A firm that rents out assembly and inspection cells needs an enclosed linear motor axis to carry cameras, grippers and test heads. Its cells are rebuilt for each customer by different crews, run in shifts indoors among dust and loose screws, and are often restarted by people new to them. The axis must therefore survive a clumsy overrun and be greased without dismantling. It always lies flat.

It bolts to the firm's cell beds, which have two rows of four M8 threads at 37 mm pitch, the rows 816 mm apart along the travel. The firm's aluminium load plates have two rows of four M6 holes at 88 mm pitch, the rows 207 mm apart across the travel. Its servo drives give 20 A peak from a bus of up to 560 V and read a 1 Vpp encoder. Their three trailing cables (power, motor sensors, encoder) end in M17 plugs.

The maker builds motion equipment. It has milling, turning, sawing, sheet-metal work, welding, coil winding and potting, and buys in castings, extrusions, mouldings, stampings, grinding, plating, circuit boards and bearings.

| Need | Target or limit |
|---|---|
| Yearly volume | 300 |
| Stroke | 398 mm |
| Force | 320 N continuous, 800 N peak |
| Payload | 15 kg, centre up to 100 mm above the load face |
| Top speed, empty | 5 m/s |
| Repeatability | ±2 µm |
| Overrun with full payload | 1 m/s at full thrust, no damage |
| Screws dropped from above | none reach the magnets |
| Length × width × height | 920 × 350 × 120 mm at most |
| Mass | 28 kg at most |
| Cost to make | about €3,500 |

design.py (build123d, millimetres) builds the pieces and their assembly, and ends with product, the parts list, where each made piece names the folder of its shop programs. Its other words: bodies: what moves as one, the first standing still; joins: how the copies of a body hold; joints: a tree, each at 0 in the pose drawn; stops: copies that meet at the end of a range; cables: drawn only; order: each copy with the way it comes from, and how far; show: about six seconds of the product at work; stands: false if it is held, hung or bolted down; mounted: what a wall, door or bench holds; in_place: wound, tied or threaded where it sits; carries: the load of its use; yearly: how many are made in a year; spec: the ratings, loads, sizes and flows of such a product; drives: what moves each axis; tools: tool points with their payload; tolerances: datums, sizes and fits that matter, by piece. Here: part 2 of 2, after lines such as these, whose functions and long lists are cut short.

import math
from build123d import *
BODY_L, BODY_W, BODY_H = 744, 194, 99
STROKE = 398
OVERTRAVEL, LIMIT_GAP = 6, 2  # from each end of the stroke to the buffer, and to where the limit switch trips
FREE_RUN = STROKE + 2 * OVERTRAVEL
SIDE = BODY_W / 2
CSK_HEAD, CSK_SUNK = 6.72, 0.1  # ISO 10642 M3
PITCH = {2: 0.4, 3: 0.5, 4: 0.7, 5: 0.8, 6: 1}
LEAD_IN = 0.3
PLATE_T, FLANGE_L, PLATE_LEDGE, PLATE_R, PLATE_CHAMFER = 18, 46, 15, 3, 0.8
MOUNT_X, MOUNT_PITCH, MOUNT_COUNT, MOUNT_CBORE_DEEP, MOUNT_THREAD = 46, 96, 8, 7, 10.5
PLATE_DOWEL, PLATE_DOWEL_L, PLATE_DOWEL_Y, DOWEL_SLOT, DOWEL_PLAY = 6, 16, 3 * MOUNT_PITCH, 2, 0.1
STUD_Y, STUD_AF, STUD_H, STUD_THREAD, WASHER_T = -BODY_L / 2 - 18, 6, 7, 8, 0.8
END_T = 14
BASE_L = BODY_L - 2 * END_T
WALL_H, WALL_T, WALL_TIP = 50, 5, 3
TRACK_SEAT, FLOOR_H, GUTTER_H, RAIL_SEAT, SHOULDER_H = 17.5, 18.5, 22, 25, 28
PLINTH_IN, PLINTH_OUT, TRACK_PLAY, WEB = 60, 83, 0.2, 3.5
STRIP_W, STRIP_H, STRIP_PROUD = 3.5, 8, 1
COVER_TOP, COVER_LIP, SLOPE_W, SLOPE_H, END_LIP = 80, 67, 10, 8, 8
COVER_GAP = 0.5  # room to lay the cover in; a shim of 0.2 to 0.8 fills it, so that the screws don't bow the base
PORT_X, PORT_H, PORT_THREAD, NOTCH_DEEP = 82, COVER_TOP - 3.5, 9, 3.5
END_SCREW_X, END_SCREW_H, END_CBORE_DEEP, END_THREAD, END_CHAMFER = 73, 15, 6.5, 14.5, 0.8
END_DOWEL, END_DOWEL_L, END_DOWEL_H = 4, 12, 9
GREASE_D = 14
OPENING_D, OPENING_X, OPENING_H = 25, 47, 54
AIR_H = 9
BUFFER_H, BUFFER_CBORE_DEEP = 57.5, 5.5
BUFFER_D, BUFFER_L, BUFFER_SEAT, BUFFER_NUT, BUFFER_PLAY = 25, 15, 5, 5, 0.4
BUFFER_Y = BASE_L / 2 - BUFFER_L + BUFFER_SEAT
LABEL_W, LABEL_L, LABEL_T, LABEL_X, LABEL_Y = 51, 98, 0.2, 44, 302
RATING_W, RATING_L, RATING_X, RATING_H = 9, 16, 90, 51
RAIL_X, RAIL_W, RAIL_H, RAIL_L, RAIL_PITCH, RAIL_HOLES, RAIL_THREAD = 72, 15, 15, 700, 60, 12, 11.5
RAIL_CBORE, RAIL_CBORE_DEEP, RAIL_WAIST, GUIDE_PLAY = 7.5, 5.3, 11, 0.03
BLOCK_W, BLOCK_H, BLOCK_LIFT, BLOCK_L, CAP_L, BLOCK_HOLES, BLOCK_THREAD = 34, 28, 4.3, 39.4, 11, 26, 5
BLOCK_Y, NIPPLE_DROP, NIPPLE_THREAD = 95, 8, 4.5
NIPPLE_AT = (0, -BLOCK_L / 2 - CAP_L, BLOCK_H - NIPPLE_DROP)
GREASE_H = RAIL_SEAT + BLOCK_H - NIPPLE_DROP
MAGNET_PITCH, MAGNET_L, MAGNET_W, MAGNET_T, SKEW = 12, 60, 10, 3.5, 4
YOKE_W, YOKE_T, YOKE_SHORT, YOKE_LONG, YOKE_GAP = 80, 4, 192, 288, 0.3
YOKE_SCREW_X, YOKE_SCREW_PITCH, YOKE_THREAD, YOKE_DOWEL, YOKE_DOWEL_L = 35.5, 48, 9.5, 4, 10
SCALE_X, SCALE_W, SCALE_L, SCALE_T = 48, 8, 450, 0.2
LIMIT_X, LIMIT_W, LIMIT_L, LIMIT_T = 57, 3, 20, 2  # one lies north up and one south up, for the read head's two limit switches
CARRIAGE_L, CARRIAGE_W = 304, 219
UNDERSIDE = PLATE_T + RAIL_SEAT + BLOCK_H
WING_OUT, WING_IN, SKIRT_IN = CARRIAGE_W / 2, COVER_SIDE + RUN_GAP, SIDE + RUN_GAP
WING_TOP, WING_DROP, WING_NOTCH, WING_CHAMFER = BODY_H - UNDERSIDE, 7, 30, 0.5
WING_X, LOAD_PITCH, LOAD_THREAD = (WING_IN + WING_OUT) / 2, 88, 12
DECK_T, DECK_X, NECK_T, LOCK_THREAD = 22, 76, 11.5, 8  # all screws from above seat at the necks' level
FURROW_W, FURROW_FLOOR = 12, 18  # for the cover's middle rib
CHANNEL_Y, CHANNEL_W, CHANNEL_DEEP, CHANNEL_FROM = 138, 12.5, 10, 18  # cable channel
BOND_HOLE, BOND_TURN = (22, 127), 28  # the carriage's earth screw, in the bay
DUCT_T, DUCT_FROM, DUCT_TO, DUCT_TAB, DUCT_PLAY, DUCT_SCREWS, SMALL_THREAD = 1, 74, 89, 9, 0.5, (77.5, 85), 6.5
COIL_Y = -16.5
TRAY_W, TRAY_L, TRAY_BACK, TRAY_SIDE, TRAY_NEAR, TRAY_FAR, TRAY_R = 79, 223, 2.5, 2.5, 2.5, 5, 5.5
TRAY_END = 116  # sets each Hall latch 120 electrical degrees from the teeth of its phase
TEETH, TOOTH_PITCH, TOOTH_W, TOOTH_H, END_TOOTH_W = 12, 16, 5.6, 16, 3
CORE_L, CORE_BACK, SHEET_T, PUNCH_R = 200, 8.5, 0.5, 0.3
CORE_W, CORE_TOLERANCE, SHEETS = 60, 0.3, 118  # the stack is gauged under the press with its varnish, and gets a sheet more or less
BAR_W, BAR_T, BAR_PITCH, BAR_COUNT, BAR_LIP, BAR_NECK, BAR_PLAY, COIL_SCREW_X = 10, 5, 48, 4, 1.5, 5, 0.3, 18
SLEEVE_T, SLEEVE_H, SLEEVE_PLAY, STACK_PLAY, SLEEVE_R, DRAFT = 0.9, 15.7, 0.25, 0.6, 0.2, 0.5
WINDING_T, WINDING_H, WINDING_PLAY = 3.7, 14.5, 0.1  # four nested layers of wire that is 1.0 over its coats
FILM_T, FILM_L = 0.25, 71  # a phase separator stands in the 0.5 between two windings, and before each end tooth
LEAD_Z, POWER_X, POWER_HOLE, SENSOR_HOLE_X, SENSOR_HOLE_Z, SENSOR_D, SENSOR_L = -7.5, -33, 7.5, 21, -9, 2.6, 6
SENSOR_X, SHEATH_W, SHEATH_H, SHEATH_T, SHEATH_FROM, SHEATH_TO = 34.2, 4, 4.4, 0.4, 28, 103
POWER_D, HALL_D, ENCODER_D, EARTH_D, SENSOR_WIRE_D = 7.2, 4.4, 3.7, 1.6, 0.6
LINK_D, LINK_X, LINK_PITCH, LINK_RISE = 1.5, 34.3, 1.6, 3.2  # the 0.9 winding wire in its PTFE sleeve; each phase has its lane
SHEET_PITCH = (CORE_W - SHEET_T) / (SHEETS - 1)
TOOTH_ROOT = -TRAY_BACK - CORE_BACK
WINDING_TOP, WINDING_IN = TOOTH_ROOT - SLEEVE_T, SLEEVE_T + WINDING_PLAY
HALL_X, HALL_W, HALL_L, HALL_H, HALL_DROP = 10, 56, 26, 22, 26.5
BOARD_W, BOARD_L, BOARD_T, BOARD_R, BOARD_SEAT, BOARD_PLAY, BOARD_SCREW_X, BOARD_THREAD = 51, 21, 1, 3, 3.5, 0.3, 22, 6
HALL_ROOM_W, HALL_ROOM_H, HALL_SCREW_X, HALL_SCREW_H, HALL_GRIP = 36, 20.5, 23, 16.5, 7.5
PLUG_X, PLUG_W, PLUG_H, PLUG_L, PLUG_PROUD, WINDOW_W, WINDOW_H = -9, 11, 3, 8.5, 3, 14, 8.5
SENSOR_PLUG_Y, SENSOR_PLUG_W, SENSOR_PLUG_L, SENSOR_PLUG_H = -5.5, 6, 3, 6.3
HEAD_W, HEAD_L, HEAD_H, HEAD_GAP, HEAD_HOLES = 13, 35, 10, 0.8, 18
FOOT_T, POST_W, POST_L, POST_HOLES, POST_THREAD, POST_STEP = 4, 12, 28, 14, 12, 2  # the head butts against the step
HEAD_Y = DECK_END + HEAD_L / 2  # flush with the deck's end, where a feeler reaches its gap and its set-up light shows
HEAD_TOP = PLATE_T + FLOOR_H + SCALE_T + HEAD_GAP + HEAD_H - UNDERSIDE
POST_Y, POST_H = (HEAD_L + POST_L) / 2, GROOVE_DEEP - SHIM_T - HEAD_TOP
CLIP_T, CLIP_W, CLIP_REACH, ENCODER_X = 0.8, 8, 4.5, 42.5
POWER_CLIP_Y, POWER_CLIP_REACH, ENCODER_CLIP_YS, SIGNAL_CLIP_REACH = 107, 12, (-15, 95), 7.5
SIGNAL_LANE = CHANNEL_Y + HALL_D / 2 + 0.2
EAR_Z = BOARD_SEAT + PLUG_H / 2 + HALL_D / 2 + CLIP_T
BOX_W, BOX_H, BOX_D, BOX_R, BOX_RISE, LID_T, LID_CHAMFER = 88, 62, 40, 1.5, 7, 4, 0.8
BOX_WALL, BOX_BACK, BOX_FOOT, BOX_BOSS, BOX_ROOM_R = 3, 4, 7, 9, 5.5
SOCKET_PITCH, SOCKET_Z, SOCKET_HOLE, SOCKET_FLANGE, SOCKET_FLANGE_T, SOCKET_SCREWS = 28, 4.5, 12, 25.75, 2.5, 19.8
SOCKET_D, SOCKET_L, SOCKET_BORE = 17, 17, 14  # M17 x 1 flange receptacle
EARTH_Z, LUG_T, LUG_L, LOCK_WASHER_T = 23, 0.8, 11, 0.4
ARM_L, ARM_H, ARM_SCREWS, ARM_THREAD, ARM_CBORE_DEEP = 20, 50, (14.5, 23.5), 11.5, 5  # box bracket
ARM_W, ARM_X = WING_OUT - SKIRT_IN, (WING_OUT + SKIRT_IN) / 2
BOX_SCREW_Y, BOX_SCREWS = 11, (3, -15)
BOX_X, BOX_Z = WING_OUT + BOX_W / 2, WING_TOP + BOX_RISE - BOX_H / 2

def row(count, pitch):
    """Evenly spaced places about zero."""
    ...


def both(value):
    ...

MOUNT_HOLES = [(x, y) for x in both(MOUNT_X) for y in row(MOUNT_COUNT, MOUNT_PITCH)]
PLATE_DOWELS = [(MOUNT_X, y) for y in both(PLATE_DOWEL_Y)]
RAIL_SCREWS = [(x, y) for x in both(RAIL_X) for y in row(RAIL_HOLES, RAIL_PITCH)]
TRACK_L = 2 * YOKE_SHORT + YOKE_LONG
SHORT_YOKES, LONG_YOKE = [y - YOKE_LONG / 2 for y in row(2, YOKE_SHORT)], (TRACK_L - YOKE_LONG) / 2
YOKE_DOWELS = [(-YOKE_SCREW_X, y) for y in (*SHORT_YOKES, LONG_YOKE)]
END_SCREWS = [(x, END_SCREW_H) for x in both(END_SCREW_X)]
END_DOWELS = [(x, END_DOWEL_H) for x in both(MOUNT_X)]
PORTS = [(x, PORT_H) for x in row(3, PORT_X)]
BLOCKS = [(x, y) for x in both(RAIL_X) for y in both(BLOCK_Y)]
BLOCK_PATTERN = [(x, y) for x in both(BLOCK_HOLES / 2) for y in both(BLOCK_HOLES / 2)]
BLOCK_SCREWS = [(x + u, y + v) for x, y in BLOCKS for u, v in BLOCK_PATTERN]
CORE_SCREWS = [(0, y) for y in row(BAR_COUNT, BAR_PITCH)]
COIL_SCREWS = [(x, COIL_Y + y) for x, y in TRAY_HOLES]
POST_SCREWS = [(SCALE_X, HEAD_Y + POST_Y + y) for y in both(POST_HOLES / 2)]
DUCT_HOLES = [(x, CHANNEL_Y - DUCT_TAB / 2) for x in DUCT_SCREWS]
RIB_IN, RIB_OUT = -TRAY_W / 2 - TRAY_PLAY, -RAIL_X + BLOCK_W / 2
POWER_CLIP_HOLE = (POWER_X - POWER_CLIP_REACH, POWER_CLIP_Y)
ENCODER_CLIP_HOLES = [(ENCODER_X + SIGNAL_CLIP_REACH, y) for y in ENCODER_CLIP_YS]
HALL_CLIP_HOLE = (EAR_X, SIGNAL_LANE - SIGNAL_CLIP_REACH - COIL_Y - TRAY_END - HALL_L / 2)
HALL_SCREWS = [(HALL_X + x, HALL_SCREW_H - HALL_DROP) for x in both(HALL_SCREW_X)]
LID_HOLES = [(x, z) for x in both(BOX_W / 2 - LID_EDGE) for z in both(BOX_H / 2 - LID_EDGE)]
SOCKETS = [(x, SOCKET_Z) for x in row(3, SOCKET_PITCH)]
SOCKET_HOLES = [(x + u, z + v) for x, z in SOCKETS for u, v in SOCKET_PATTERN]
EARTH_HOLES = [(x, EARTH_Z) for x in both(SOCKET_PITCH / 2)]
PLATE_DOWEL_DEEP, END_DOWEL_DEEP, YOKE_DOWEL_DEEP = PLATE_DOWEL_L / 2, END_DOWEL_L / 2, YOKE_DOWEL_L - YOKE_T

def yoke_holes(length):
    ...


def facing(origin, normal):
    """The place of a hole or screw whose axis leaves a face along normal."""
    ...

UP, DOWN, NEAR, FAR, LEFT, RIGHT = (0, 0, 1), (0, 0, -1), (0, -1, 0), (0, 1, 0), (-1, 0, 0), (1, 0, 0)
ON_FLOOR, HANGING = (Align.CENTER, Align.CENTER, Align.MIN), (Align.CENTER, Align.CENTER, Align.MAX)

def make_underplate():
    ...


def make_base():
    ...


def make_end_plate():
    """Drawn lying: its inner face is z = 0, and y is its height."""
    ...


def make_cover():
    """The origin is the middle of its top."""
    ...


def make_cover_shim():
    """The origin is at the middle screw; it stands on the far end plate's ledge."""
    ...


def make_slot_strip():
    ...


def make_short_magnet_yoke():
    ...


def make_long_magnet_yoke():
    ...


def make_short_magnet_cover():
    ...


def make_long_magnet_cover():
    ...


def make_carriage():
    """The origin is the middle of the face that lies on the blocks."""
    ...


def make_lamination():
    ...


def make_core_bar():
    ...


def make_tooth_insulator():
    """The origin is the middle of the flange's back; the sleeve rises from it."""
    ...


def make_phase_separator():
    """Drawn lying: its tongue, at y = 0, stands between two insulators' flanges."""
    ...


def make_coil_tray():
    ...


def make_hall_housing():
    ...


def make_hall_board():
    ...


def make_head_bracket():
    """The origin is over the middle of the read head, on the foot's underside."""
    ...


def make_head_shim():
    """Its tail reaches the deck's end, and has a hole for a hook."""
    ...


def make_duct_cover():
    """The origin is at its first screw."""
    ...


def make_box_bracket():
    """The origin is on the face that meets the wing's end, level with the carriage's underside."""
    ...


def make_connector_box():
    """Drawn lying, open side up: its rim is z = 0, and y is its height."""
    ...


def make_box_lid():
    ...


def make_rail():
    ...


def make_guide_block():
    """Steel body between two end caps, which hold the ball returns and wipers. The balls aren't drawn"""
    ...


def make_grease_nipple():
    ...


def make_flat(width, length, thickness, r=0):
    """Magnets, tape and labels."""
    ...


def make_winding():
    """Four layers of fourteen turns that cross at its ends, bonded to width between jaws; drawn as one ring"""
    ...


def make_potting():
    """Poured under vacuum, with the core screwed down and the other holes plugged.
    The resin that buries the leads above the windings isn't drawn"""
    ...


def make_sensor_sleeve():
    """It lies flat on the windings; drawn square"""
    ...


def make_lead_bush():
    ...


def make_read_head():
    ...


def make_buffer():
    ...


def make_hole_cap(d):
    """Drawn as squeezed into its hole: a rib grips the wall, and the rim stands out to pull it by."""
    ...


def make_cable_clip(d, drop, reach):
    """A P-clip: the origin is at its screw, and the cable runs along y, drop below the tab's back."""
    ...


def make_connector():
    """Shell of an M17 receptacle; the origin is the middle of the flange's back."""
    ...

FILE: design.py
def make_connector_insert(pins, pin_d):
    """The keyed insulator with its pins, in the shell's coordinates."""
    face = SOCKET_L - 7
    with BuildPart() as insert:
        with Locations((0, 0, -LID_T)):
            Cylinder(SOCKET_HOLE / 2 - 1, LID_T + SOCKET_FLANGE_T, align=ON_FLOOR)
        with Locations((0, 0, SOCKET_FLANGE_T)):
            Cylinder(SOCKET_BORE / 2, SOCKET_L - SOCKET_FLANGE_T - 0.5, align=ON_FLOOR)
        with Locations((0, 0, face)):
            Cylinder(SOCKET_BORE / 2 - 1, SOCKET_L, align=ON_FLOOR, mode=Mode.SUBTRACT)
            with PolarLocations(3.8, pins):
                Cylinder(pin_d / 2, 5, align=ON_FLOOR)
            with Locations((0, SOCKET_BORE / 2 - 1.2)):
                Box(1.5, 1.2, 6, align=ON_FLOOR)
    return insert.part


def make_ring_terminal():
    with BuildPart() as lug:
        Cylinder(3, LUG_T, align=ON_FLOOR)
        with Locations((LUG_L / 2, 0)):
            Box(LUG_L, 3, LUG_T, align=ON_FLOOR)
        with Locations(facing((LUG_L, 0, 1.6), RIGHT)):
            Cylinder(1.6, 5, align=HANGING)
        Hole(3.2 / 2)
    return lug.part


def make_air_elbow():
    """Swivel elbow; its M5 stem points to -z, and its mouth for 4 mm tube to +y."""
    with BuildPart() as elbow:
        Cylinder(5 / 2, 5, align=HANGING)
        with BuildSketch():
            RegularPolygon(5, 6, major_radius=False)
        extrude(amount=3)
        Cylinder(3.5, 7.5, align=ON_FLOOR)
        with Locations(facing((0, -5, 7.5), FAR)):
            Cylinder(4.4, 15, align=ON_FLOOR)
            Cylinder(3.4, 18, align=ON_FLOOR)
        with Locations(facing((0, -2, 7.5), FAR)):
            Cylinder(4 / 2, 16, align=ON_FLOOR, mode=Mode.SUBTRACT)
        with Locations((0, 0, 7.5)):
            Cylinder(1.2, 13, align=HANGING, mode=Mode.SUBTRACT)
    return elbow.part


def make_earth_stud():
    with BuildPart() as stud:
        with BuildSketch():
            RegularPolygon(STUD_AF / 2, 6, major_radius=False)
        extrude(amount=STUD_H)
        Cylinder(4 / 2, STUD_THREAD, align=HANGING)
        with Locations((0, 0, STUD_H)):
            Cylinder(4 / 2, STUD_H - 2, align=HANGING, mode=Mode.SUBTRACT)
    return stud.part


def make_washer(d, bore, thickness):
    with BuildPart() as washer:
        Cylinder(d / 2, thickness, align=ON_FLOOR)
        Hole(bore / 2)
    return washer.part


def make_dowel(d, length):
    with BuildPart() as dowel:
        Cylinder(d / 2, length, align=ON_FLOOR)
        chamfer(dowel.edges().filter_by(GeomType.CIRCLE), d / 10)
    return dowel.part


CAP_HEADS = {2: (3.8, 1.5), 3: (5.5, 2.5), 4: (7, 3), 5: (8.5, 4), 6: (10, 5)}  # ISO 4762: head, key
BUTTON_HEADS = {3: (5.7, 1.65, 2), 4: (7.6, 2.2, 2.5)}  # ISO 7380: head, height, key


def make_screw(profile, top, key):
    with BuildPart() as screw:
        with BuildSketch(Plane.XZ):
            Polygon(*profile, align=None)
        revolve(axis=Axis.Z)
        with BuildSketch(Plane.XY.offset(top)):
            RegularPolygon(key / 2, 6, major_radius=False)
        extrude(amount=-key / 2, mode=Mode.SUBTRACT)
    return screw.part


def shank(d, length):
    return [(0, -length), (0.38 * d, -length), (d / 2, 0.12 * d - length), (d / 2, 0)]


def make_cap_screw(d, length):
    head, key = CAP_HEADS[d]
    return make_screw([*shank(d, length), (head / 2, 0), (head / 2, 0.9 * d), (0.45 * head, d), (0, d)], d, key)


def make_button_screw(d, length):
    head, high, key = BUTTON_HEADS[d]
    return make_screw([*shank(d, length), (head / 2, 0), (head / 2, 0.15 * high), (0.45 * head, 0.4 * high), (0.21 * head, high), (0, high)], high, key)


def make_countersunk_screw(d, length):
    return make_screw([*shank(d, length)[:-1], (d / 2, (d - CSK_HEAD) / 2), (CSK_HEAD / 2, 0), (0, 0)], 0, BUTTON_HEADS[d][2])


def make_set_screw(d, length):
    return make_screw([*shank(d, length), (0, 0)], 0, d / 2)


# ---- Where the pieces lie
CARRIAGE_Y = BUFFER_Y - CARRIAGE_L / 2
SCALE_Y = CARRIAGE_Y + HEAD_Y - FREE_RUN / 2
ON_PLATE = Pos(0, 0, PLATE_T)
ON_TRACK = ON_PLATE * Pos(0, 0, TRACK_SEAT)
ON_SLIDE = Pos(0, CARRIAGE_Y, UNDERSIDE)
IN_COIL = ON_SLIDE * Pos(0, COIL_Y, 0)
IN_HALL = IN_COIL * Pos(HALL_X, TRAY_END + HALL_L / 2, -HALL_DROP)
IN_BOX = ON_SLIDE * Pos(BOX_X, CHANNEL_Y, BOX_Z) * Rot(90, 0, 0)
AT_ENDS = [ON_PLATE * Rot(0, 0, turn) * Pos(0, -BASE_L / 2, 0) * Rot(90, 0, 0) for turn in (0, 180)]
AT_BLOCKS = [ON_SLIDE * Pos(x, y, -BLOCK_H) * Rot(0, 0, 180 * (y > 0)) for x, y in BLOCKS]
AT_SOCKETS = [IN_BOX * Pos(x, z, LID_T) for x, z in SOCKETS]
TOOTH_YS = row(TEETH, TOOTH_PITCH)
FLIP = Rot(180, 0, 0)
AT_HEAD = ON_SLIDE * Pos(SCALE_X, HEAD_Y, HEAD_TOP)
AT_POWER_CLIP = ON_SLIDE * Pos(*POWER_CLIP_HOLE, -WING_DROP) * Rot(0, 0, 180)
AT_ENCODER_CLIPS = [ON_SLIDE * Pos(x, y, 0) for x, y in ENCODER_CLIP_HOLES]
AT_HALL_CLIP = IN_HALL * Pos(*HALL_CLIP_HOLE, EAR_Z) * Rot(0, 0, -90)
AT_EARTHS = [*[IN_BOX * Pos(x, z, 0) * FLIP * Rot(0, 0, 180 * (x < 0)) for x, z in EARTH_HOLES],
             ON_SLIDE * Pos(*BOND_HOLE, CHANNEL_DEEP) * Rot(0, 0, BOND_TURN) * FLIP]

if __name__ == "__main__":
    end_plate, strip, rail, block, nipple = make_end_plate(), make_slot_strip(), make_rail(), make_guide_block(), make_grease_nipple()
    short_yoke, short_skin, magnet = make_short_magnet_yoke(), make_short_magnet_cover(), make_flat(MAGNET_L, MAGNET_W, MAGNET_T)
    lamination, core_bar, insulator, winding = make_lamination(), make_core_bar(), make_tooth_insulator(), make_winding()
    buffer, connector, lug, sensor = make_buffer(), make_connector(), make_ring_terminal(), make_flat(SENSOR_D, SENSOR_L, SENSOR_D, 0.8)
    label, rating = make_flat(LABEL_W, LABEL_L, LABEL_T, 2), make_flat(RATING_W, RATING_L, LABEL_T, 0.5)
    plate_dowel, end_dowel, yoke_dowel = make_dowel(PLATE_DOWEL, PLATE_DOWEL_L), make_dowel(END_DOWEL, END_DOWEL_L), make_dowel(YOKE_DOWEL, YOKE_DOWEL_L)
    separator, limit_magnet, countersunk_m3x8 = make_phase_separator(), make_flat(LIMIT_W, LIMIT_L, LIMIT_T), make_countersunk_screw(3, 8)
    encoder_clip = make_cable_clip(ENCODER_D, ENCODER_D / 2 + CLIP_T, SIGNAL_CLIP_REACH)
    grease_cap, opening_cap = make_hole_cap(GREASE_D), make_hole_cap(OPENING_D)
    m2x6, m3x6, m3x8, m3x12, m4x12, m4x16, m4x20, m4x30, m5x8, m6x20 = (make_cap_screw(*size) for size in (
        (2, 6), (3, 6), (3, 8), (3, 12), (4, 12), (4, 16), (4, 20), (4, 30), (5, 8), (6, 20)))
    button_m3x5, button_m3x6, button_m3x10, button_m4x12 = (make_button_screw(*size) for size in ((3, 5), (3, 6), (3, 10), (4, 12)))
    lock_washer = make_washer(6, 3.2, LOCK_WASHER_T)  # its teeth aren't drawn

    assembly = Compound(children=[
        Location() * make_underplate(),  # Underplate-1
        ON_PLATE * make_base(),  # Base-1
        *[at * end_plate for at in AT_ENDS],  # End plate
        ON_PLATE * Pos(0, -COVER_GAP / 2, COVER_TOP) * make_cover(),  # Cover-1
        AT_ENDS[1] * Pos(0, PORT_H, END_T - END_LIP - COVER_GAP) * make_cover_shim(),  # Cover shim-1
        *[ON_PLATE * Pos(x, 0, WALL_H + STRIP_PROUD - STRIP_H) * strip for x in both(SIDE - WALL_TIP - STRIP_W / 2)],  # Slot strip
        *[ON_PLATE * Pos(x, 0, RAIL_SEAT) * rail for x in both(RAIL_X)],  # Guide rail
        *[ON_PLATE * Pos(x, y, RAIL_SEAT + RAIL_H - RAIL_CBORE_DEEP) * m4x20 for x, y in RAIL_SCREWS],  # Rail screw
        *[ON_TRACK * Pos(0, y, 0) * short_yoke for y in SHORT_YOKES],  # Short magnet yoke
        ON_TRACK * Pos(0, LONG_YOKE, 0) * make_long_magnet_yoke(),  # Long magnet yoke-1
        *[ON_TRACK * Pos(0, y, YOKE_T) * Rot(0, 0, SKEW) * magnet for y in row(TRACK_L // MAGNET_PITCH, MAGNET_PITCH)],  # Motor magnet
        *[ON_TRACK * Pos(0, y, YOKE_T + MAGNET_T) * short_skin for y in SHORT_YOKES],  # Short magnet cover
        ON_TRACK * Pos(0, LONG_YOKE, YOKE_T + MAGNET_T) * make_long_magnet_cover(),  # Long magnet cover-1
        *[ON_TRACK * Pos(x, y, -YOKE_DOWEL_DEEP) * yoke_dowel for x, y in YOKE_DOWELS],  # Yoke dowel
        *[ON_TRACK * Pos(x, y, YOKE_T) * button_m4x12 for x, y in yoke_holes(TRACK_L)],  # Yoke screw
        ON_PLATE * Pos(SCALE_X, SCALE_Y, FLOOR_H) * make_flat(SCALE_W, SCALE_L, SCALE_T),  # Encoder scale-1
        *[ON_PLATE * Pos(LIMIT_X, SCALE_Y + y, FLOOR_H) * limit_magnet for y in both((STROKE + LIMIT_L) / 2 + LIMIT_GAP)],  # Limit magnet
        *[Pos(x, y, MOUNT_CBORE_DEEP) * FLIP * m6x20 for x, y in MOUNT_HOLES],  # Base screw
        *[ON_PLATE * Pos(x, y, -PLATE_DOWEL_DEEP) * plate_dowel for x, y in PLATE_DOWELS],  # Base dowel
        *[at * Pos(x, z, -END_DOWEL_DEEP) * end_dowel for at in AT_ENDS for x, z in END_DOWELS],  # End dowel
        *[at * Pos(x, z, END_T - END_CBORE_DEEP) * m6x20 for at in AT_ENDS for x, z in END_SCREWS],  # End screw
        *[at * Pos(0, BUFFER_H, BUFFER_SEAT) * buffer for at in AT_ENDS],  # Buffer
        *[at * Pos(0, BUFFER_H, END_T - BUFFER_CBORE_DEEP) * m5x8 for at in AT_ENDS],  # Buffer screw
        *[at * Pos(x, z, END_T - NOTCH_DEEP) * m3x12 for at in AT_ENDS for x, z in PORTS],  # Cover screw
        AT_ENDS[0] * Pos(0, AIR_H, END_T) * make_air_elbow(),  # Air elbow-1
        AT_ENDS[1] * Pos(0, AIR_H, END_T) * make_set_screw(5, 6),  # Air plug-1
        *[at * Pos(x, GREASE_H, END_T) * grease_cap for at in AT_ENDS for x in both(RAIL_X)],  # Grease cap
        *[at * Pos(OPENING_X, OPENING_H, END_T) * opening_cap for at in AT_ENDS],  # Opening cap
        ON_PLATE * Pos(0, STUD_Y, 0) * make_washer(9, 4.3, WASHER_T),  # Earth washer-1
        ON_PLATE * Pos(0, STUD_Y, WASHER_T) * make_earth_stud(),  # Earth stud-1
        *[ON_PLATE * Pos(x, y, COVER_TOP) * label for x in both(LABEL_X) for y in both(LABEL_Y)],  # Warning label
        AT_ENDS[0] * Pos(RATING_X, RATING_H, END_T) * rating,  # Rating plate-1
        ON_SLIDE * make_carriage(),  # Carriage-1
        *[at * block for at in AT_BLOCKS],  # Guide block
        *[at * facing(NIPPLE_AT, NEAR) * nipple for at in AT_BLOCKS],  # Grease nipple
        *[ON_SLIDE * Pos(x, y, NECK_T) * m4x16 for x, y in BLOCK_SCREWS],  # Block screw
        IN_COIL * make_coil_tray(),  # Coil tray-1
        *[IN_COIL * Pos(x - SHEET_T / 2, 0, -TRAY_BACK) * lamination for x in row(SHEETS, SHEET_PITCH)],  # Lamination
        *[IN_COIL * Pos(0, y, -TRAY_BACK - BAR_LIP) * core_bar for y in row(BAR_COUNT, BAR_PITCH)],  # Core bar
        *[IN_COIL * Pos(x, y, -CSK_SUNK) * countersunk_m3x8 for x, y in CORE_SCREWS],  # Core screw
        *[IN_COIL * Pos(0, y, TOOTH_ROOT) * FLIP * insulator for y in TOOTH_YS],  # Tooth insulator
        *[IN_COIL * Pos(0, y, WINDING_TOP) * winding for y in TOOTH_YS],  # Motor winding
        *[IN_COIL * Pos(0, y - FILM_T / 2, TOOTH_ROOT) * Rot(-90, 0, 0) * separator for y in row(TEETH + 1, TOOTH_PITCH)],  # Phase separator
        IN_COIL * Pos(SENSOR_X, SHEATH_FROM, WINDING_TOP) * make_sensor_sleeve(),  # Sensor sleeve-1
        *[IN_COIL * Pos(SENSOR_X, y, WINDING_TOP + SHEATH_T) * sensor for y in TOOTH_YS[-3:]],  # Thermistor
        IN_COIL * Pos(SENSOR_X, TOOTH_YS[-4], WINDING_TOP + SHEATH_T) * sensor,  # Temperature sensor-1
        IN_COIL * make_potting(),  # Potting-1
        IN_COIL * facing((SENSOR_HOLE_X, TRAY_END - TRAY_FAR, SENSOR_HOLE_Z), FAR) * make_lead_bush(),  # Lead bush-1
        *[ON_SLIDE * Pos(x, y, NECK_T) * m4x20 for x, y in COIL_SCREWS],  # Coil screw
        IN_HALL * make_hall_housing(),  # Hall housing-1
        IN_HALL * Pos(0, 0, BOARD_SEAT - BOARD_T) * make_hall_board(),  # Hall board-1
        IN_HALL * Pos(PLUG_X, BOARD_L / 2 + PLUG_PROUD - PLUG_L / 2, BOARD_SEAT) * make_flat(PLUG_W, PLUG_L, PLUG_H),  # Hall plug-1
        IN_HALL * Pos(SENSOR_HOLE_X - HALL_X, SENSOR_PLUG_Y, BOARD_SEAT) * make_flat(SENSOR_PLUG_W, SENSOR_PLUG_L, SENSOR_PLUG_H),  # Sensor plug-1
        *[IN_HALL * Pos(x, 0, BOARD_SEAT - BOARD_T) * FLIP * m2x6 for x in both(BOARD_SCREW_X)],  # Board screw
        *[IN_COIL * facing((x, TRAY_END + HALL_GRIP, z), FAR) * m3x12 for x, z in HALL_SCREWS],  # Hall screw
        AT_HEAD * make_head_bracket(),  # Head bracket-1
        AT_HEAD * Pos(0, POST_Y, POST_H) * make_head_shim(),  # Head shim-1
        AT_HEAD * make_read_head(),  # Encoder read head-1
        *[AT_HEAD * Pos(0, y, FOOT_T) * m3x8 for y in both(HEAD_HOLES / 2)],  # Head screw
        *[ON_SLIDE * Pos(x, y, NECK_T) * m4x20 for x, y in POST_SCREWS],  # Head bracket screw
        AT_POWER_CLIP * make_cable_clip(POWER_D, -LEAD_Z - WING_DROP, POWER_CLIP_REACH),  # Power cable clip-1
        *[at * encoder_clip for at in AT_ENCODER_CLIPS],  # Encoder cable clip
        AT_HALL_CLIP * make_cable_clip(HALL_D, HALL_D / 2 + CLIP_T, SIGNAL_CLIP_REACH),  # Hall cable clip-1
        *[at * Pos(0, 0, -CLIP_T) * FLIP * button_m3x6 for at in (AT_POWER_CLIP, *AT_ENCODER_CLIPS, AT_HALL_CLIP)],  # Clip screw
        ON_SLIDE * Pos(*DUCT_HOLES[0], -DUCT_T) * make_duct_cover(),  # Duct cover-1
        *[ON_SLIDE * Pos(x, y, -DUCT_T) * FLIP * button_m3x6 for x, y in DUCT_HOLES],  # Duct screw
        ON_SLIDE * Pos(ARM_X, CARRIAGE_L / 2, 0) * make_box_bracket(),  # Box bracket-1
        *[ON_SLIDE * facing((ARM_X, CARRIAGE_L / 2 + ARM_L, z), FAR) * m4x30 for z in ARM_SCREWS],  # Box bracket screw
        IN_BOX * make_connector_box(),  # Connector box-1
        *[ON_SLIDE * facing((SKIRT_IN + ARM_CBORE_DEEP, CARRIAGE_L / 2 + BOX_SCREW_Y, z), LEFT) * m4x12 for z in BOX_SCREWS],  # Box screw
        IN_BOX * make_box_lid(),  # Box lid-1
        *[IN_BOX * Pos(x, z, LID_T) * button_m3x10 for x, z in LID_HOLES],  # Lid screw
        AT_SOCKETS[0] * connector,  # Encoder connector-1
        AT_SOCKETS[0] * make_connector_insert(12, 0.6),  # Encoder connector insert-1
        AT_SOCKETS[1] * connector,  # Hall connector-1
        AT_SOCKETS[1] * make_connector_insert(9, 0.6),  # Hall connector insert-1
        AT_SOCKETS[2] * connector,  # Power connector-1
        AT_SOCKETS[2] * make_connector_insert(4, 2),  # Power connector insert-1
        *[IN_BOX * Pos(x, z, LID_T + SOCKET_FLANGE_T) * m3x6 for x, z in SOCKET_HOLES],  # Connector screw
        *[at * lock_washer for at in AT_EARTHS],  # Earth lock washer
        *[at * Pos(0, 0, LOCK_WASHER_T) * lug for at in AT_EARTHS],  # Earth terminal
        *[at * Pos(0, 0, LOCK_WASHER_T + LUG_T) * button_m3x5 for at in AT_EARTHS],  # Earth screw
        IN_BOX * Pos(BOX_W / 2, BOX_H / 4, -BOX_D / 3) * Rot(0, 90, 0) * Rot(0, 0, 90) * rating,  # Rating plate-2
    ])


# ---- Product
def copies(name, count, first=1):
    return [f"{name}-{i}" for i in range(first, first + count)]


def point(frame, x, y, z):
    return list((frame * Pos(x, y, z)).position)


def cable(d, finish, frame, corners, radius):
    """A lead on the carriage that runs through the corners and bends round each on the radius."""
    spots = [Vector(point(frame, *c)) for c in corners]
    ways = [(b - a).normalized() for a, b in zip(spots, spots[1:])]
    marks = [(spots[0], ways[0])]
    for corner, come, go in zip(spots[1:], ways, ways[1:]):
        half = math.radians(come.get_angle(go)) / 2
        reach, bulge = radius * math.tan(half), radius * (1 / math.cos(half) - 1)
        marks += [(corner - come * reach, come), (corner + (go - come).normalized() * bulge, (come + go).normalized()), (corner + go * reach, go)]
    marks.append((spots[-1], ways[-1]))
    return {"d": d, "finish": finish, "through": [["carriage", list(at), list(way)] for at, way in marks]}


def made(folder, material, finish):
    return {"folder": folder, "material": material, "finish": finish}


def bought(name, material, finish, grams, **more):
    return {"bought": name, "material": material, "finish": finish, "grams": grams, **more}


def thread(male, d, start, end):
    return {"male": male, "d": d, "pitch": PITCH[d], "from": list(start), "to": list(end)}


def put(names, way, travel):
    return {"put": [names] if isinstance(names, str) else names, "from": list(way), "travel": travel}


def group(name, first, *steps):
    return {"group": name, "steps": [{"put": [first]}, *steps]}


PLATE_ALLOY, PROFILE_ALLOY, SATIN = "aluminium 6061-T6", "aluminium 6063-T6", "aluminium"
SOCKET_NAMES = {"Encoder": "M17 flange receptacle, 12 pins, 60 V 3.6 A", "Hall": "M17 flange receptacle, 9 pins, 60 V 3.6 A",
                "Power": "M17 flange receptacle, 3 pins and earth, 630 V 20 A"}
MAGNETS = copies("Motor magnet", TRACK_L // MAGNET_PITCH)
PER_SHORT = YOKE_SHORT // MAGNET_PITCH
TRACK_PLATES = [("Short magnet yoke-1", "Short magnet cover-1", MAGNETS[:PER_SHORT]),
                ("Short magnet yoke-2", "Short magnet cover-2", MAGNETS[PER_SHORT:2 * PER_SHORT]),
                ("Long magnet yoke-1", "Long magnet cover-1", MAGNETS[2 * PER_SHORT:])]
SHORT_SCREWS, LONG_SCREWS = ([f"Yoke screw-{i}" for i, (_, y) in enumerate(yoke_holes(TRACK_L), 1) if (y > LONG_YOKE - YOKE_LONG / 2) == long]
                             for long in (False, True))
SEPARATORS, SENSORS = copies("Phase separator", TEETH + 1), ["Temperature sensor-1", *copies("Thermistor", 3)]
LAMINATIONS, INSULATORS, WINDINGS = copies("Lamination", SHEETS), copies("Tooth insulator", TEETH), copies("Motor winding", TEETH)
SLIDE = {"Carriage": 1, "Guide block": 4, "Grease nipple": 4, "Block screw": 16, "Coil tray": 1, "Lamination": SHEETS, "Core bar": BAR_COUNT,
         "Core screw": BAR_COUNT, "Tooth insulator": TEETH, "Motor winding": TEETH, "Phase separator": TEETH + 1, "Sensor sleeve": 1, "Thermistor": 3,
         "Temperature sensor": 1, "Potting": 1, "Lead bush": 1, "Coil screw": 8, "Hall housing": 1, "Hall board": 1, "Hall plug": 1, "Sensor plug": 1,
         "Board screw": 2, "Hall screw": 2, "Head bracket": 1, "Head shim": 1, "Encoder read head": 1, "Head screw": 2, "Head bracket screw": 2,
         "Power cable clip": 1, "Encoder cable clip": 2, "Hall cable clip": 1, "Clip screw": 4, "Duct cover": 1, "Duct screw": 2}
BOX = {"Box bracket": 1, "Box bracket screw": 2, "Connector box": 1, "Box screw": 2, "Box lid": 1, "Lid screw": 4, "Connector screw": 12,
       "Earth lock washer": 2, "Earth terminal": 2, "Earth screw": 2, **{f"{kind} connector{part}": 1 for kind in SOCKET_NAMES for part in ("", " insert")}}
SLIDE_COPIES = [*[c for name, count in SLIDE.items() for c in copies(name, count)], "Earth lock washer-3", "Earth terminal-3", "Earth screw-3"]
BOX_COPIES = [*[c for name, count in BOX.items() for c in copies(name, count)], "Rating plate-2"]
AT_NEAR_END = {"aside": {c: [0, -FREE_RUN, 0] for c in SLIDE_COPIES}}

# Lanes of the three leads in the carriage's channel, and the backs of their connectors.
POWER_LANE = CHANNEL_Y + CHANNEL_W - POWER_D / 2 - 0.2
POWER_Z, HALL_Z, ENCODER_Z = 4, 2.5, 7.4
BAY_LANE, BAY_Z, EARTH_LANE, EARTH_LANE_Z = 135, 6, 143.7, 9
BOX_MOUTH = WING_OUT + BOX_FOOT
ENCODER_BACK, HALL_BACK, POWER_BACK = ((BOX_X + x, CHANNEL_Y, BOX_Z + z) for x, z in SOCKETS)
# Each lead makes a loop in the box, so that the lid comes off far enough to be wired.
POWER_LOOP = [(125, POWER_LANE, POWER_Z), (POWER_BACK[0], 198, -5)]
HALL_LOOP = [(121, SIGNAL_LANE, HALL_Z), (139, 142, -14), (173, 141, -19), (188, 184, -22), (155, 165, -7), (HALL_BACK[0], 151, HALL_BACK[2])]
ENCODER_LOOP = [(118, SIGNAL_LANE, ENCODER_Z), (129, SIGNAL_LANE, 17), (160, 147, 18), (147, 166, 17), (126, 174, 22), (ENCODER_BACK[0], 141, ENCODER_BACK[2])]
JACKET_END = TRAY_END - TRAY_FAR - 6
PLUG_END = (HALL_X + PLUG_X, COIL_Y + TRAY_END + (HALL_L + BOARD_L) / 2 + PLUG_PROUD, BOARD_SEAT + PLUG_H / 2 - HALL_DROP)
HEAD_END = (SCALE_X, HEAD_Y + HEAD_L / 2, HEAD_TOP - HEAD_H / 2)
CLIP_Z = -ENCODER_D / 2 - CLIP_T
PHASE_LANES, LINK_Z = [x - LINK_X for x in row(3, -LINK_PITCH)], WINDING_TOP + LINK_RISE
WINDING_END = CORE_W / 2 + STACK_PLAY + WINDING_IN + WINDING_T - LEAD_IN
BAR_END = (-CORE_W / 2, row(BAR_COUNT, BAR_PITCH)[-1], -TRAY_BACK - BAR_LIP - BAR_T / 2)
BEAD_Z, OVER_BEADS = WINDING_TOP + SHEATH_T + SENSOR_D / 2, WINDING_TOP + SHEATH_H - SHEATH_T - 0.5


def winding_tail(x, tooth, way):
    """The corners by which a wire leaves its winding and rises into the lane at x."""
    y = TOOTH_YS[tooth]
    return [(max(x, -WINDING_END), y + way, WINDING_TOP), (x, y + 6 * way, LINK_Z)]


def winding_link(x, first, second):
    """A sleeved wire from one winding to another."""
    return cable(LINK_D, "white plastic", IN_COIL, winding_tail(x, first, 1) + winding_tail(x, second, -1)[::-1], 3 * LINK_D)

def phase_lead(phase):
    x = PHASE_LANES[phase]
    jacket = [(x, CORE_L / 2, LINK_Z), (POWER_X + x + LINK_X, JACKET_END, LINK_Z)]
    return cable(LINK_D, "white plastic", IN_COIL, winding_tail(x, phase - 3, 1) + jacket, 3 * LINK_D)


def sensor_lead(tooth, side, lane):
    """One of four PTFE wires from the sensors to their plug; its loop in the Hall housing lets the module be drawn out."""
    x, y, hole = SENSOR_X + side * 0.8, TOOTH_YS[tooth] + SENSOR_L / 2, SENSOR_HOLE_X
    high, level, low = BEAD_Z if tooth == -1 else OVER_BEADS, SENSOR_HOLE_Z + lane, SENSOR_HOLE_Z + lane - 4
    plug, far, left = TRAY_END + HALL_L / 2 + SENSOR_PLUG_Y, TRAY_END + HALL_L - 6, HALL_X - HALL_ROOM_W / 2 + 4
    rise = [] if tooth == -1 else [(x, y + 2, BEAD_Z), (x, y + 7, high)]
    return cable(SENSOR_WIRE_D, "white plastic", IN_COIL, [
        (x, y, BEAD_Z), *rise, (x, JACKET_END + 1, high), (hole, JACKET_END + 1, level), (hole, far, level),
        (left, far, low), (left, plug, low), (hole + lane, plug, low), (hole + lane, plug, BOARD_SEAT + SENSOR_PLUG_H - HALL_DROP)], 2)


def thermistor_link(tooth):
    x = SENSOR_X + 0.8
    return cable(SENSOR_WIRE_D, "white plastic", IN_COIL, [(x, TOOTH_YS[tooth] + SENSOR_L / 2, BEAD_Z), (x, TOOTH_YS[tooth + 1] - SENSOR_L / 2, BEAD_Z)], 2)


def from_terminal(number, beyond=0):
    """A point in line with an earth terminal's barrel, from the carriage's origin."""
    return tuple(point(ON_SLIDE.inverse() * AT_EARTHS[number - 1], LUG_L + beyond, 0, LOCK_WASHER_T + 1.6))


product = {
    "name": "Enclosed linear motor axis",
    "yearly": 300,
    "pieces": {
        "Underplate": made("underplate", PLATE_ALLOY, SATIN),
        "Base": made("base", PROFILE_ALLOY, SATIN),
        "End plate": made("end_plate", PLATE_ALLOY, SATIN),
        "Cover": made("cover", PROFILE_ALLOY, SATIN),
        "Cover shim": made("cover_shim", "stainless steel 304", "stainless steel"),
        "Slot strip": made("slot_strip", "rubber NBR", "black rubber"),
        "Short magnet yoke": made("short_magnet_yoke", "mild steel S235", "nickel"),
        "Long magnet yoke": made("long_magnet_yoke", "mild steel S235", "nickel"),
        "Short magnet cover": made("short_magnet_cover", "stainless steel 304", "stainless steel"),
        "Long magnet cover": made("long_magnet_cover", "stainless steel 304", "stainless steel"),
        "Carriage": made("carriage", PLATE_ALLOY, SATIN),
        "Coil tray": made("coil_tray", PLATE_ALLOY, SATIN),
        "Lamination": made("lamination", "electrical steel M400-50A", "steel"),
        "Core bar": made("core_bar", "mild steel S235", "zinc steel"),
        "Tooth insulator": made("tooth_insulator", "PA6-GF30 V0", "white plastic"),
        "Phase separator": made("phase_separator", "PET", "white plastic"),
        "Hall housing": made("hall_housing", PLATE_ALLOY, SATIN),
        "Hall board": made("hall_board", "FR4", "green plastic"),
        "Head bracket": made("head_bracket", PLATE_ALLOY, SATIN),
        "Head shim": made("head_shim", "stainless steel 304", "stainless steel"),
        "Duct cover": made("duct_cover", "stainless steel 304", "stainless steel"),
        "Box bracket": made("box_bracket", PLATE_ALLOY, SATIN),
        "Connector box": made("connector_box", PLATE_ALLOY, SATIN),
        "Box lid": made("box_lid", PLATE_ALLOY, SATIN),
        "Guide rail": bought("HGR15 size 15 linear guide profile rail, 700 long, black chrome", "steel", "blackened steel", 1015),
        "Guide block": bought("HGH15CA size 15 linear guide ball block, light preload", "steel", "steel", 180,
                              threads=[*[thread(False, 4, (x, y, BLOCK_H), (x, y, BLOCK_H - BLOCK_THREAD)) for x, y in BLOCK_PATTERN],
                                       thread(False, 4, NIPPLE_AT, Vector(NIPPLE_AT) + (0, NIPPLE_THREAD + 1.5, 0))]),
        "Grease nipple": bought("grease nipple M4", "steel", "zinc steel", 1.3, threads=[thread(True, 4, (0, 0, 0), (0, 0, -NIPPLE_THREAD))]),
        "Motor magnet": bought("NdFeB block magnet N45SH 60 x 10 x 3.5, nickel plated", "NdFeB", "nickel", 15.8),
        "Motor winding": bought("self-bonded linear motor winding, 56 turns of 0.9 mm enamelled copper wire, 6.9 A, 20 A peak", "copper", "copper", 49),
        "Potting": bought("epoxy potting resin, class B, thermally conductive", "epoxy", "black plastic", 180),
        "Sensor sleeve": bought("acrylic-coated glass sleeving, 4 mm bore, 7 kV, class F", "glass fibre", "#d8c890 plastic", 0.7),
        "Lead bush": bought("nylon spacer 5 x 3.2 x 8", "PA6", "white plastic", 0.1),
        "Thermistor": bought("bead of a triple PTC thermistor 110 C to DIN 44082, in a 2.5 kV shrink sleeve", "ceramic", "brown plastic", 0.1),
        "Temperature sensor": bought("KTY83-122 silicon temperature sensor in a 2.5 kV shrink sleeve", "glass", "blue plastic", 0.1),
        "Hall plug": bought("JST SH 9-way side-entry header with its keyed plug", "PA6", "white plastic", 0.4),
        "Sensor plug": bought("JST SH 4-way top-entry header with its keyed plug", "PA6", "white plastic", 0.2),
        "Encoder scale": bought("self-adhesive steel encoder scale tape, 20 um pitch, with reference mark", "stainless steel", "gold", 6),
        "Limit magnet": bought("self-adhesive limit magnet 20 x 3 x 2 for the read head", "ferrite", "black plastic", 0.5),
        "Encoder read head": bought("optical linear encoder read head with two limit switches, 1 Vpp, 5 V 250 mA", "zinc", "dark grey paint", 12,
                                    threads=[thread(False, 3, (0, y, 0), (0, y, -5)) for y in both(HEAD_HOLES / 2)]),
        "Buffer": bought("polyurethane buffer 25 x 15, 90 Shore A, on a steel plate with an M5 nut", "polyurethane", "#d8b020 plastic", 16,
                         threads=[thread(False, 5, (0, 0, 0), (0, 0, -BUFFER_NUT))]),
        "Power cable clip": bought("P-clip for 7.2 mm cable", "stainless steel", "stainless steel", 2),
        "Encoder cable clip": bought("P-clip for 3.7 mm cable", "stainless steel", "stainless steel", 1),
        "Hall cable clip": bought("P-clip for 4.4 mm cable", "stainless steel", "stainless steel", 1),
        **{f"{kind} connector": bought(name, "zinc", "nickel", 14) for kind, name in SOCKET_NAMES.items()},
        **{f"{kind} connector insert": bought(name, "PBT-GF30", "#c8501e plastic" if kind == "Power" else "black plastic", 4) for kind, name in SOCKET_NAMES.items()},
        "Earth terminal": bought("crimp ring terminal M3 for 1 mm2", "copper", "tin", 0.6),
        "Earth lock washer": bought("toothed lock washer DIN 6797 A 3.2", "spring steel", "zinc steel", 0.05),
        "Air elbow": bought("push-in swivel elbow M5 for 4 mm tube", "brass", "blackened steel", 8, threads=[thread(True, 5, (0, 0, 0), (0, 0, -5))]),
        "Earth stud": bought("hexagon spacer stud M4 x 7, male and female", "brass", "nickel", 2,
                             threads=[thread(True, 4, (0, 0, 0), (0, 0, -STUD_THREAD))]),
        "Warning label": bought("self-adhesive safety label 98 x 51", "PET", "#dfe3ea plastic", 1),
        "Rating plate": bought("self-adhesive foil label 16 x 9", "PET", "white plastic", 0.1),
        "Grease cap": bought("rubber cap for 14 mm hole", "rubber NBR", "black rubber", 1.1),
        "Opening cap": bought("rubber cap for 25 mm hole", "rubber NBR", "black rubber", 2.5),
        # All screws on the carriage, the rails and the track take medium thread lock, except the earth screws.
        "Earth washer": {"bought": "ISO7089 M4"},
        "Air plug": {"bought": "ISO4026 M5x6"},
        "Base dowel": {"bought": "ISO2338 6x16"},
        "End dowel": {"bought": "ISO2338 4x12"},
        "Yoke dowel": {"bought": "ISO2338 4x10"},
        "Base screw": {"bought": "ISO4762 M6x20"},
        "End screw": {"bought": "ISO4762 M6x20", "finish": "zinc steel"},
        "Buffer screw": {"bought": "ISO4762 M5x8", "finish": "zinc steel"},
        "Box bracket screw": {"bought": "ISO4762 M4x30"},
        "Rail screw": {"bought": "ISO4762 M4x20"},
        "Coil screw": {"bought": "ISO4762 M4x20"},
        "Head bracket screw": {"bought": "ISO4762 M4x20"},
        "Block screw": {"bought": "ISO4762 M4x16"},
        "Box screw": {"bought": "ISO4762 M4x12"},
        "Cover screw": {"bought": "ISO4762 M3x12"},  # class 12.9: they tie the end plates against a blow on the buffer
        "Hall screw": {"bought": "ISO4762 M3x12"},
        "Head screw": {"bought": "ISO4762 M3x8"},
        "Connector screw": {"bought": "ISO4762 M3x6", "finish": "zinc steel"},
        "Board screw": {"bought": "ISO4762 M2x6"},
        "Core screw": {"bought": "ISO10642 M3x8"},
        "Yoke screw": {"bought": "ISO7380 M4x12"},
        "Lid screw": {"bought": "ISO7380 M3x10", "finish": "zinc steel"},
        "Clip screw": {"bought": "ISO7380 M3x6"},
        "Duct screw": {"bought": "ISO7380 M3x6"},
        "Earth screw": {"bought": "ISO7380 M3x5"},
    },
    "bodies": {"base": ["Base-1"], "carriage": SLIDE_COPIES + BOX_COPIES},
    "joins": [
        *[[c, "Base-1", "press"] for c in copies("Base dowel", 2) + copies("End dowel", 4) + copies("Yoke dowel", 3)],
        *[[c, "Base-1", "glue"] for c in (*copies("Slot strip", 2), "Encoder scale-1", *copies("Limit magnet", 2))],
        *[[m, yoke, "glue"] for yoke, _, magnets in TRACK_PLATES for m in magnets],
        *[[skin, m, "glue"] for _, skin, magnets in TRACK_PLATES for m in magnets],
        *[[c, "Cover-1", "glue"] for c in copies("Warning label", 4)],
        ["Rating plate-1", "End plate-1", "glue"],
        ["Rating plate-2", "Connector box-1", "glue"],
        *[[c, f"End plate-{i}", "press"] for i in (1, 2) for c in (*copies("Grease cap", 2, 2 * i - 1), f"Opening cap-{i}")],
        *[[a, b, "glue"] for a, b in zip(LAMINATIONS, LAMINATIONS[1:])],  # by their bonding varnish, baked under a press
        *[[w, i, "glue"] for w, i in zip(WINDINGS, INSULATORS)],
        *[[c, "Potting-1", "glue"] for c in (*WINDINGS, *SEPARATORS, "Coil tray-1")],
        ["Lead bush-1", "Coil tray-1", "glue"],
        *[["Sensor sleeve-1", c, "glue"] for c in (*SENSORS, *WINDINGS[-4:])],
        # Only the headers are soldered; each is drawn in one piece with the plug that pulls out of it
        ["Hall plug-1", "Hall board-1", "solder"],
        ["Sensor plug-1", "Hall board-1", "solder"],
    ],
    "joints": [{"name": "travel", "type": "slide", "on": "base", "moves": "carriage", "at": point(ON_SLIDE, 0, 0, RAIL_H - BLOCK_H), "axis": [0, 1, 0], "range": [-FREE_RUN, 0]}],
    "stops": [{"joint": "travel", "at": -FREE_RUN, "between": ["Carriage-1", "Buffer-1"]}, {"joint": "travel", "at": 0, "between": ["Carriage-1", "Buffer-2"]}],
    # The motor is self-cooled: its 320 N hold with a load plate of 250 x 287 x 12 or more as heat sink. The drive watches the
    # temperature sensor, and the thermistors cut it at 110 C.
    "drives": [{"joint": "travel", "by": [MAGNETS[43], WINDINGS[6]], "rated": 320, "peak": 800, "speed": 5000, "brake": False}],
    "tools": [{"on": "Carriage-1", "at": point(ON_SLIDE, 0, 0, FURROW_FLOOR), "payload_kg": 15}],
    # The servo drive stands in its own cabinet; its three trailing cables plug into the box, and it has the fuses and the stop circuit.
    # Motor rail: the drive's bridge, 560 V bus at most, 6.9 A continuous and 20 A peak; power connector, 4 x 1.0 mm2 cable,
    #   three phases of four windings in series, star point in the coil. The connector's earth pin has a lead to the lid and
    #   one to the core; a third runs from the lid to the carriage. The stud on the flange earths what stands still.
    #   Threads, screw seats and the faces that are screwed together are masked from the anodising.
    # Hall rail: the drive's converter, 5 to 24 V, 25 mA; Hall connector, 9-core cable, Hall board. The thermistors, one a
    #   phase in series, and the temperature sensor plug into that board and reach the drive's two inputs through the same cable.
    #   Their double sleeving is tested at 4 kV against the phases. The jacket ends in the clip on the Hall housing.
    # Encoder rail: the drive's converter, 5 V, 250 mA; encoder connector, 12-core cable, read head. Its cores are supply, sine,
    #   cosine, reference and programming in pairs, and one for each limit switch, which goes to the drive's overtravel input.
    "cables": [
        cable(POWER_D, "orange rubber", ON_SLIDE, [
            (POWER_X, COIL_Y + JACKET_END, LEAD_Z), (POWER_X, BAY_LANE, LEAD_Z), (-7, BAY_LANE, BAY_Z), (20, BAY_LANE, BAY_Z), (46, POWER_LANE, POWER_Z),
            *POWER_LOOP, POWER_BACK], 22),
        cable(HALL_D, "grey rubber", ON_SLIDE, [
            PLUG_END, (PLUG_END[0], SIGNAL_LANE, PLUG_END[2]), (28, SIGNAL_LANE, PLUG_END[2]), (64, SIGNAL_LANE, HALL_Z), *HALL_LOOP, HALL_BACK], 13.5),
        cable(ENCODER_D, "green rubber", ON_SLIDE, [
            HEAD_END, (SCALE_X, -62, HEAD_END[2]), (ENCODER_X, -25, CLIP_Z), (ENCODER_X, SIGNAL_LANE, CLIP_Z), (55, SIGNAL_LANE, ENCODER_Z),
            *ENCODER_LOOP, ENCODER_BACK], 11.2),
        *[winding_link(PHASE_LANES[i % 3], i, i + 3) for i in range(TEETH - 3)],
        *[winding_link(LINK_X, i, i + 1) for i in range(2)],
        *[phase_lead(phase) for phase in range(3)],
        cable(EARTH_D, "green plastic", IN_COIL, [(POWER_X, JACKET_END, LEAD_Z + 1.5), (BAR_END[0] - 5.5, *BAR_END[1:]), BAR_END], 5),
        *[sensor_lead(tooth, side, lane) for (tooth, side), lane in zip(((-1, 0), (-3, 0), (-4, 1), (-4, -1)), row(4, 0.7))],
        *[thermistor_link(tooth) for tooth in (-3, -2)],
        cable(EARTH_D, "green plastic", ON_SLIDE, [
            from_terminal(2), from_terminal(2, 7), (186, 154, 24), (POWER_BACK[0], 154, 12), (POWER_BACK[0], CHANNEL_Y, POWER_BACK[2] + 4.5)], 5),
        cable(EARTH_D, "green plastic", ON_SLIDE, [
            from_terminal(1), from_terminal(1, 7), (BOX_MOUTH + 5, EARTH_LANE, EARTH_LANE_Z), (53, EARTH_LANE, EARTH_LANE_Z),
            from_terminal(3, 4), from_terminal(3)], 5),
    ],
    "order": [
        {"put": ["Base-1"]},
        put(copies("Base dowel", 2), DOWN, 20),
        put(copies("End dowel", 2), NEAR, 20),
        put(copies("End dowel", 2, 3), FAR, 20),
        put(copies("Yoke dowel", 3), UP, 50),
        put("Underplate-1", DOWN, 20),
        put(copies("Base screw", 16), DOWN, 30),
        # Each rail is pressed against its shoulder while its screws are tightened from the middle outward.
        put(copies("Guide rail", 2), UP, 40),
        put(copies("Rail screw", 24), UP, 50),
        put(["Encoder scale-1", *copies("Limit magnet", 2)], UP, 40),
        put(copies("Slot strip", 2), UP, 20),
        *[group(f"block {i}", f"Guide block-{i}", put(f"Grease nipple-{i}", NEAR if y < 0 else FAR, 10)) for i, (_, y) in enumerate(BLOCKS, 1)],
        *[put(f"@block {i}", FAR, CARRIAGE_L) for i in range(1, len(BLOCKS) + 1)],
        group("sensors", "Sensor sleeve-1", *[put(bead, FAR, SHEATH_TO - SHEATH_FROM) for bead in SENSORS]),
        group("core", LAMINATIONS[0], *[put(sheet, RIGHT, 5) for sheet in LAMINATIONS[1:]],
              put(copies("Core bar", BAR_COUNT), RIGHT, 70), put(INSULATORS, DOWN, 20), put(SEPARATORS, DOWN, 20), put(WINDINGS, DOWN, 20),
              put("@sensors", RIGHT, 15)),
        group("hall board", "Hall board-1", put(["Hall plug-1", "Sensor plug-1"], UP, 10)),
        group("hall module", "Hall housing-1", put("@hall board", DOWN, 15), put(copies("Board screw", 2), DOWN, 15),
              put("Hall cable clip-1", DOWN, 15), put("Clip screw-4", DOWN, 20)),
        # The core screws centre the bars under the tray's holes and draw the core into its nest before the resin is poured.
        group("coil unit", "Coil tray-1", put("Lead bush-1", FAR, 10), put("@core", DOWN, 30), put(copies("Core screw", BAR_COUNT), UP, 15),
              {"put": ["Potting-1"], "in_place": "poured"}, put("@hall module", FAR, 10), put(copies("Hall screw", 2), FAR, 40)),
        group("read head", "Head bracket-1", put("Encoder read head-1", DOWN, 10), put(copies("Head screw", 2), UP, 30),
              put("Head shim-1", UP, 10)),
        group("slide", "Carriage-1", put("Earth lock washer-3", DOWN, 25), put("Earth terminal-3", DOWN, 25), put("Earth screw-3", DOWN, 25),
              put("@coil unit", DOWN, 15), put(copies("Coil screw", 8), UP, 40),
              put("@read head", DOWN, 40), put(copies("Head bracket screw", 2), UP, 40),
              put(["Power cable clip-1", *copies("Encoder cable clip", 2), "Duct cover-1"], DOWN, 40),
              put(copies("Clip screw", 3) + copies("Duct screw", 2), DOWN, 40)),
        # The slide goes onto its blocks before any magnet is there. The two blocks at its rib are screwed first, and the
        # other two where their rail holds them, after a run from end to end. Then the head's gap is gauged and shimmed.
        put("@slide", UP, 60),
        put(copies("Block screw", 8), UP, 40),
        put(copies("Block screw", 8, 9), UP, 40),
        # No plate goes in or comes out under the coil: the slide is rolled over the short ones to free the long one's seat.
        *[group(f"plate {i}", yoke, put(magnets, UP, 10), put(skin, UP, 10)) for i, (yoke, skin, magnets) in enumerate(TRACK_PLATES, 1)],
        put("@plate 2", UP, 40),
        put("@plate 1", UP, 40),
        put(SHORT_SCREWS, UP, 50),
        put("@plate 3", UP, 40) | AT_NEAR_END,
        put(LONG_SCREWS, UP, 50) | AT_NEAR_END,
        group("near end", "End plate-1", put("Buffer-1", FAR, 15), put("Buffer screw-1", NEAR, 20), put("Air elbow-1", NEAR, 10)),
        group("far end", "End plate-2", put("Buffer-2", NEAR, 15), put("Buffer screw-2", FAR, 20), put("Air plug-1", FAR, 10)),
        put("@near end", NEAR, 70),
        put(copies("End screw", 2), NEAR, 70),
        put("@far end", FAR, 70),
        put(copies("End screw", 2, 3), FAR, 70),
        put("Earth washer-1", UP, 10),
        put("Earth stud-1", UP, 20),
        group("box", "Connector box-1", put("Box bracket-1", LEFT, 10), put(copies("Box screw", 2), LEFT, 25), put("Rating plate-2", RIGHT, 5)),
        put("@box", FAR, 30),
        put(copies("Box bracket screw", 2), FAR, 40),
        group("lid", "Box lid-1", *[put([f"{kind} connector-1", f"{kind} connector insert-1"], NEAR, 10) for kind in SOCKET_NAMES],
              put(copies("Connector screw", 12), NEAR, 30), put(copies("Earth lock washer", 2), FAR, 10),
              put(copies("Earth terminal", 2), FAR, 10), put(copies("Earth screw", 2), FAR, 15)),
        put("@lid", NEAR, 20),
        put(copies("Lid screw", 4), NEAR, 30),
        put("Cover-1", UP, 30),
        put(copies("Cover screw", 3), NEAR, 25),
        put("Cover shim-1", UP, 10),
        put(copies("Cover screw", 3, 4), FAR, 25),
        put(copies("Warning label", 4), UP, 10),
        put("Rating plate-1", NEAR, 10),
        put([*copies("Grease cap", 2), "Opening cap-1"], NEAR, 15),
        put([*copies("Grease cap", 2, 3), "Opening cap-2"], FAR, 15),
    ],
    "show": [{"move": {"travel": -OVERTRAVEL - share * STROKE}, "seconds": seconds}
             for share, seconds in ((1, 1.5), (2 / 3, 0.8), (1 / 3, 0.8), (0, 0.8), (1, 1), (0, 1))],
    # The seats that set the guides' line, the 0.8 air gap and the read head's gap.
    "tolerances": {
        "Base": {"general": "ISO 2768-mK", "datums": [[RAIL_X, 0, RAIL_SEAT], [RAIL_W / 2 - RAIL_X, 0, (RAIL_SEAT + SHOULDER_H) / 2], [0, -BASE_L / 2, WEB / 2]],
                 "features": [{"at": [0, 0, TRACK_SEAT], "place": 0.03}, {"at": [SCALE_X, 0, FLOOR_H], "place": 0.03},
                              {"at": [RAIL_X - RAIL_W / 2, 0, (RAIL_SEAT + SHOULDER_H) / 2], "place": 0.03}]},
        "Carriage": {"general": "ISO 2768-mK", "datums": [[0, 0, 0], [RIB_OUT, 0, -WING_DROP / 2], [0, CARRIAGE_L / 2, NECK_T]],
                     "features": [{"at": [WING_X, LOAD_PITCH, WING_TOP], "place": 0.05}]},
    },
    "mounted": ["Underplate-1"],
    "stands": False,
    "carries": [{"on": ["Carriage-1"], "newtons": 150}],
    # The wings' tops are 99 above the underside; the connector box stands 7 above them.
    "spec": {"grams": 23400, "volts": 400, "size": [None, None, BODY_H + BOX_RISE],
             "loads": [{"joint": "travel", "newtons": 900}, {"on": "Coil tray-1", "newtons": 1820, "way": list(DOWN)}]},
}
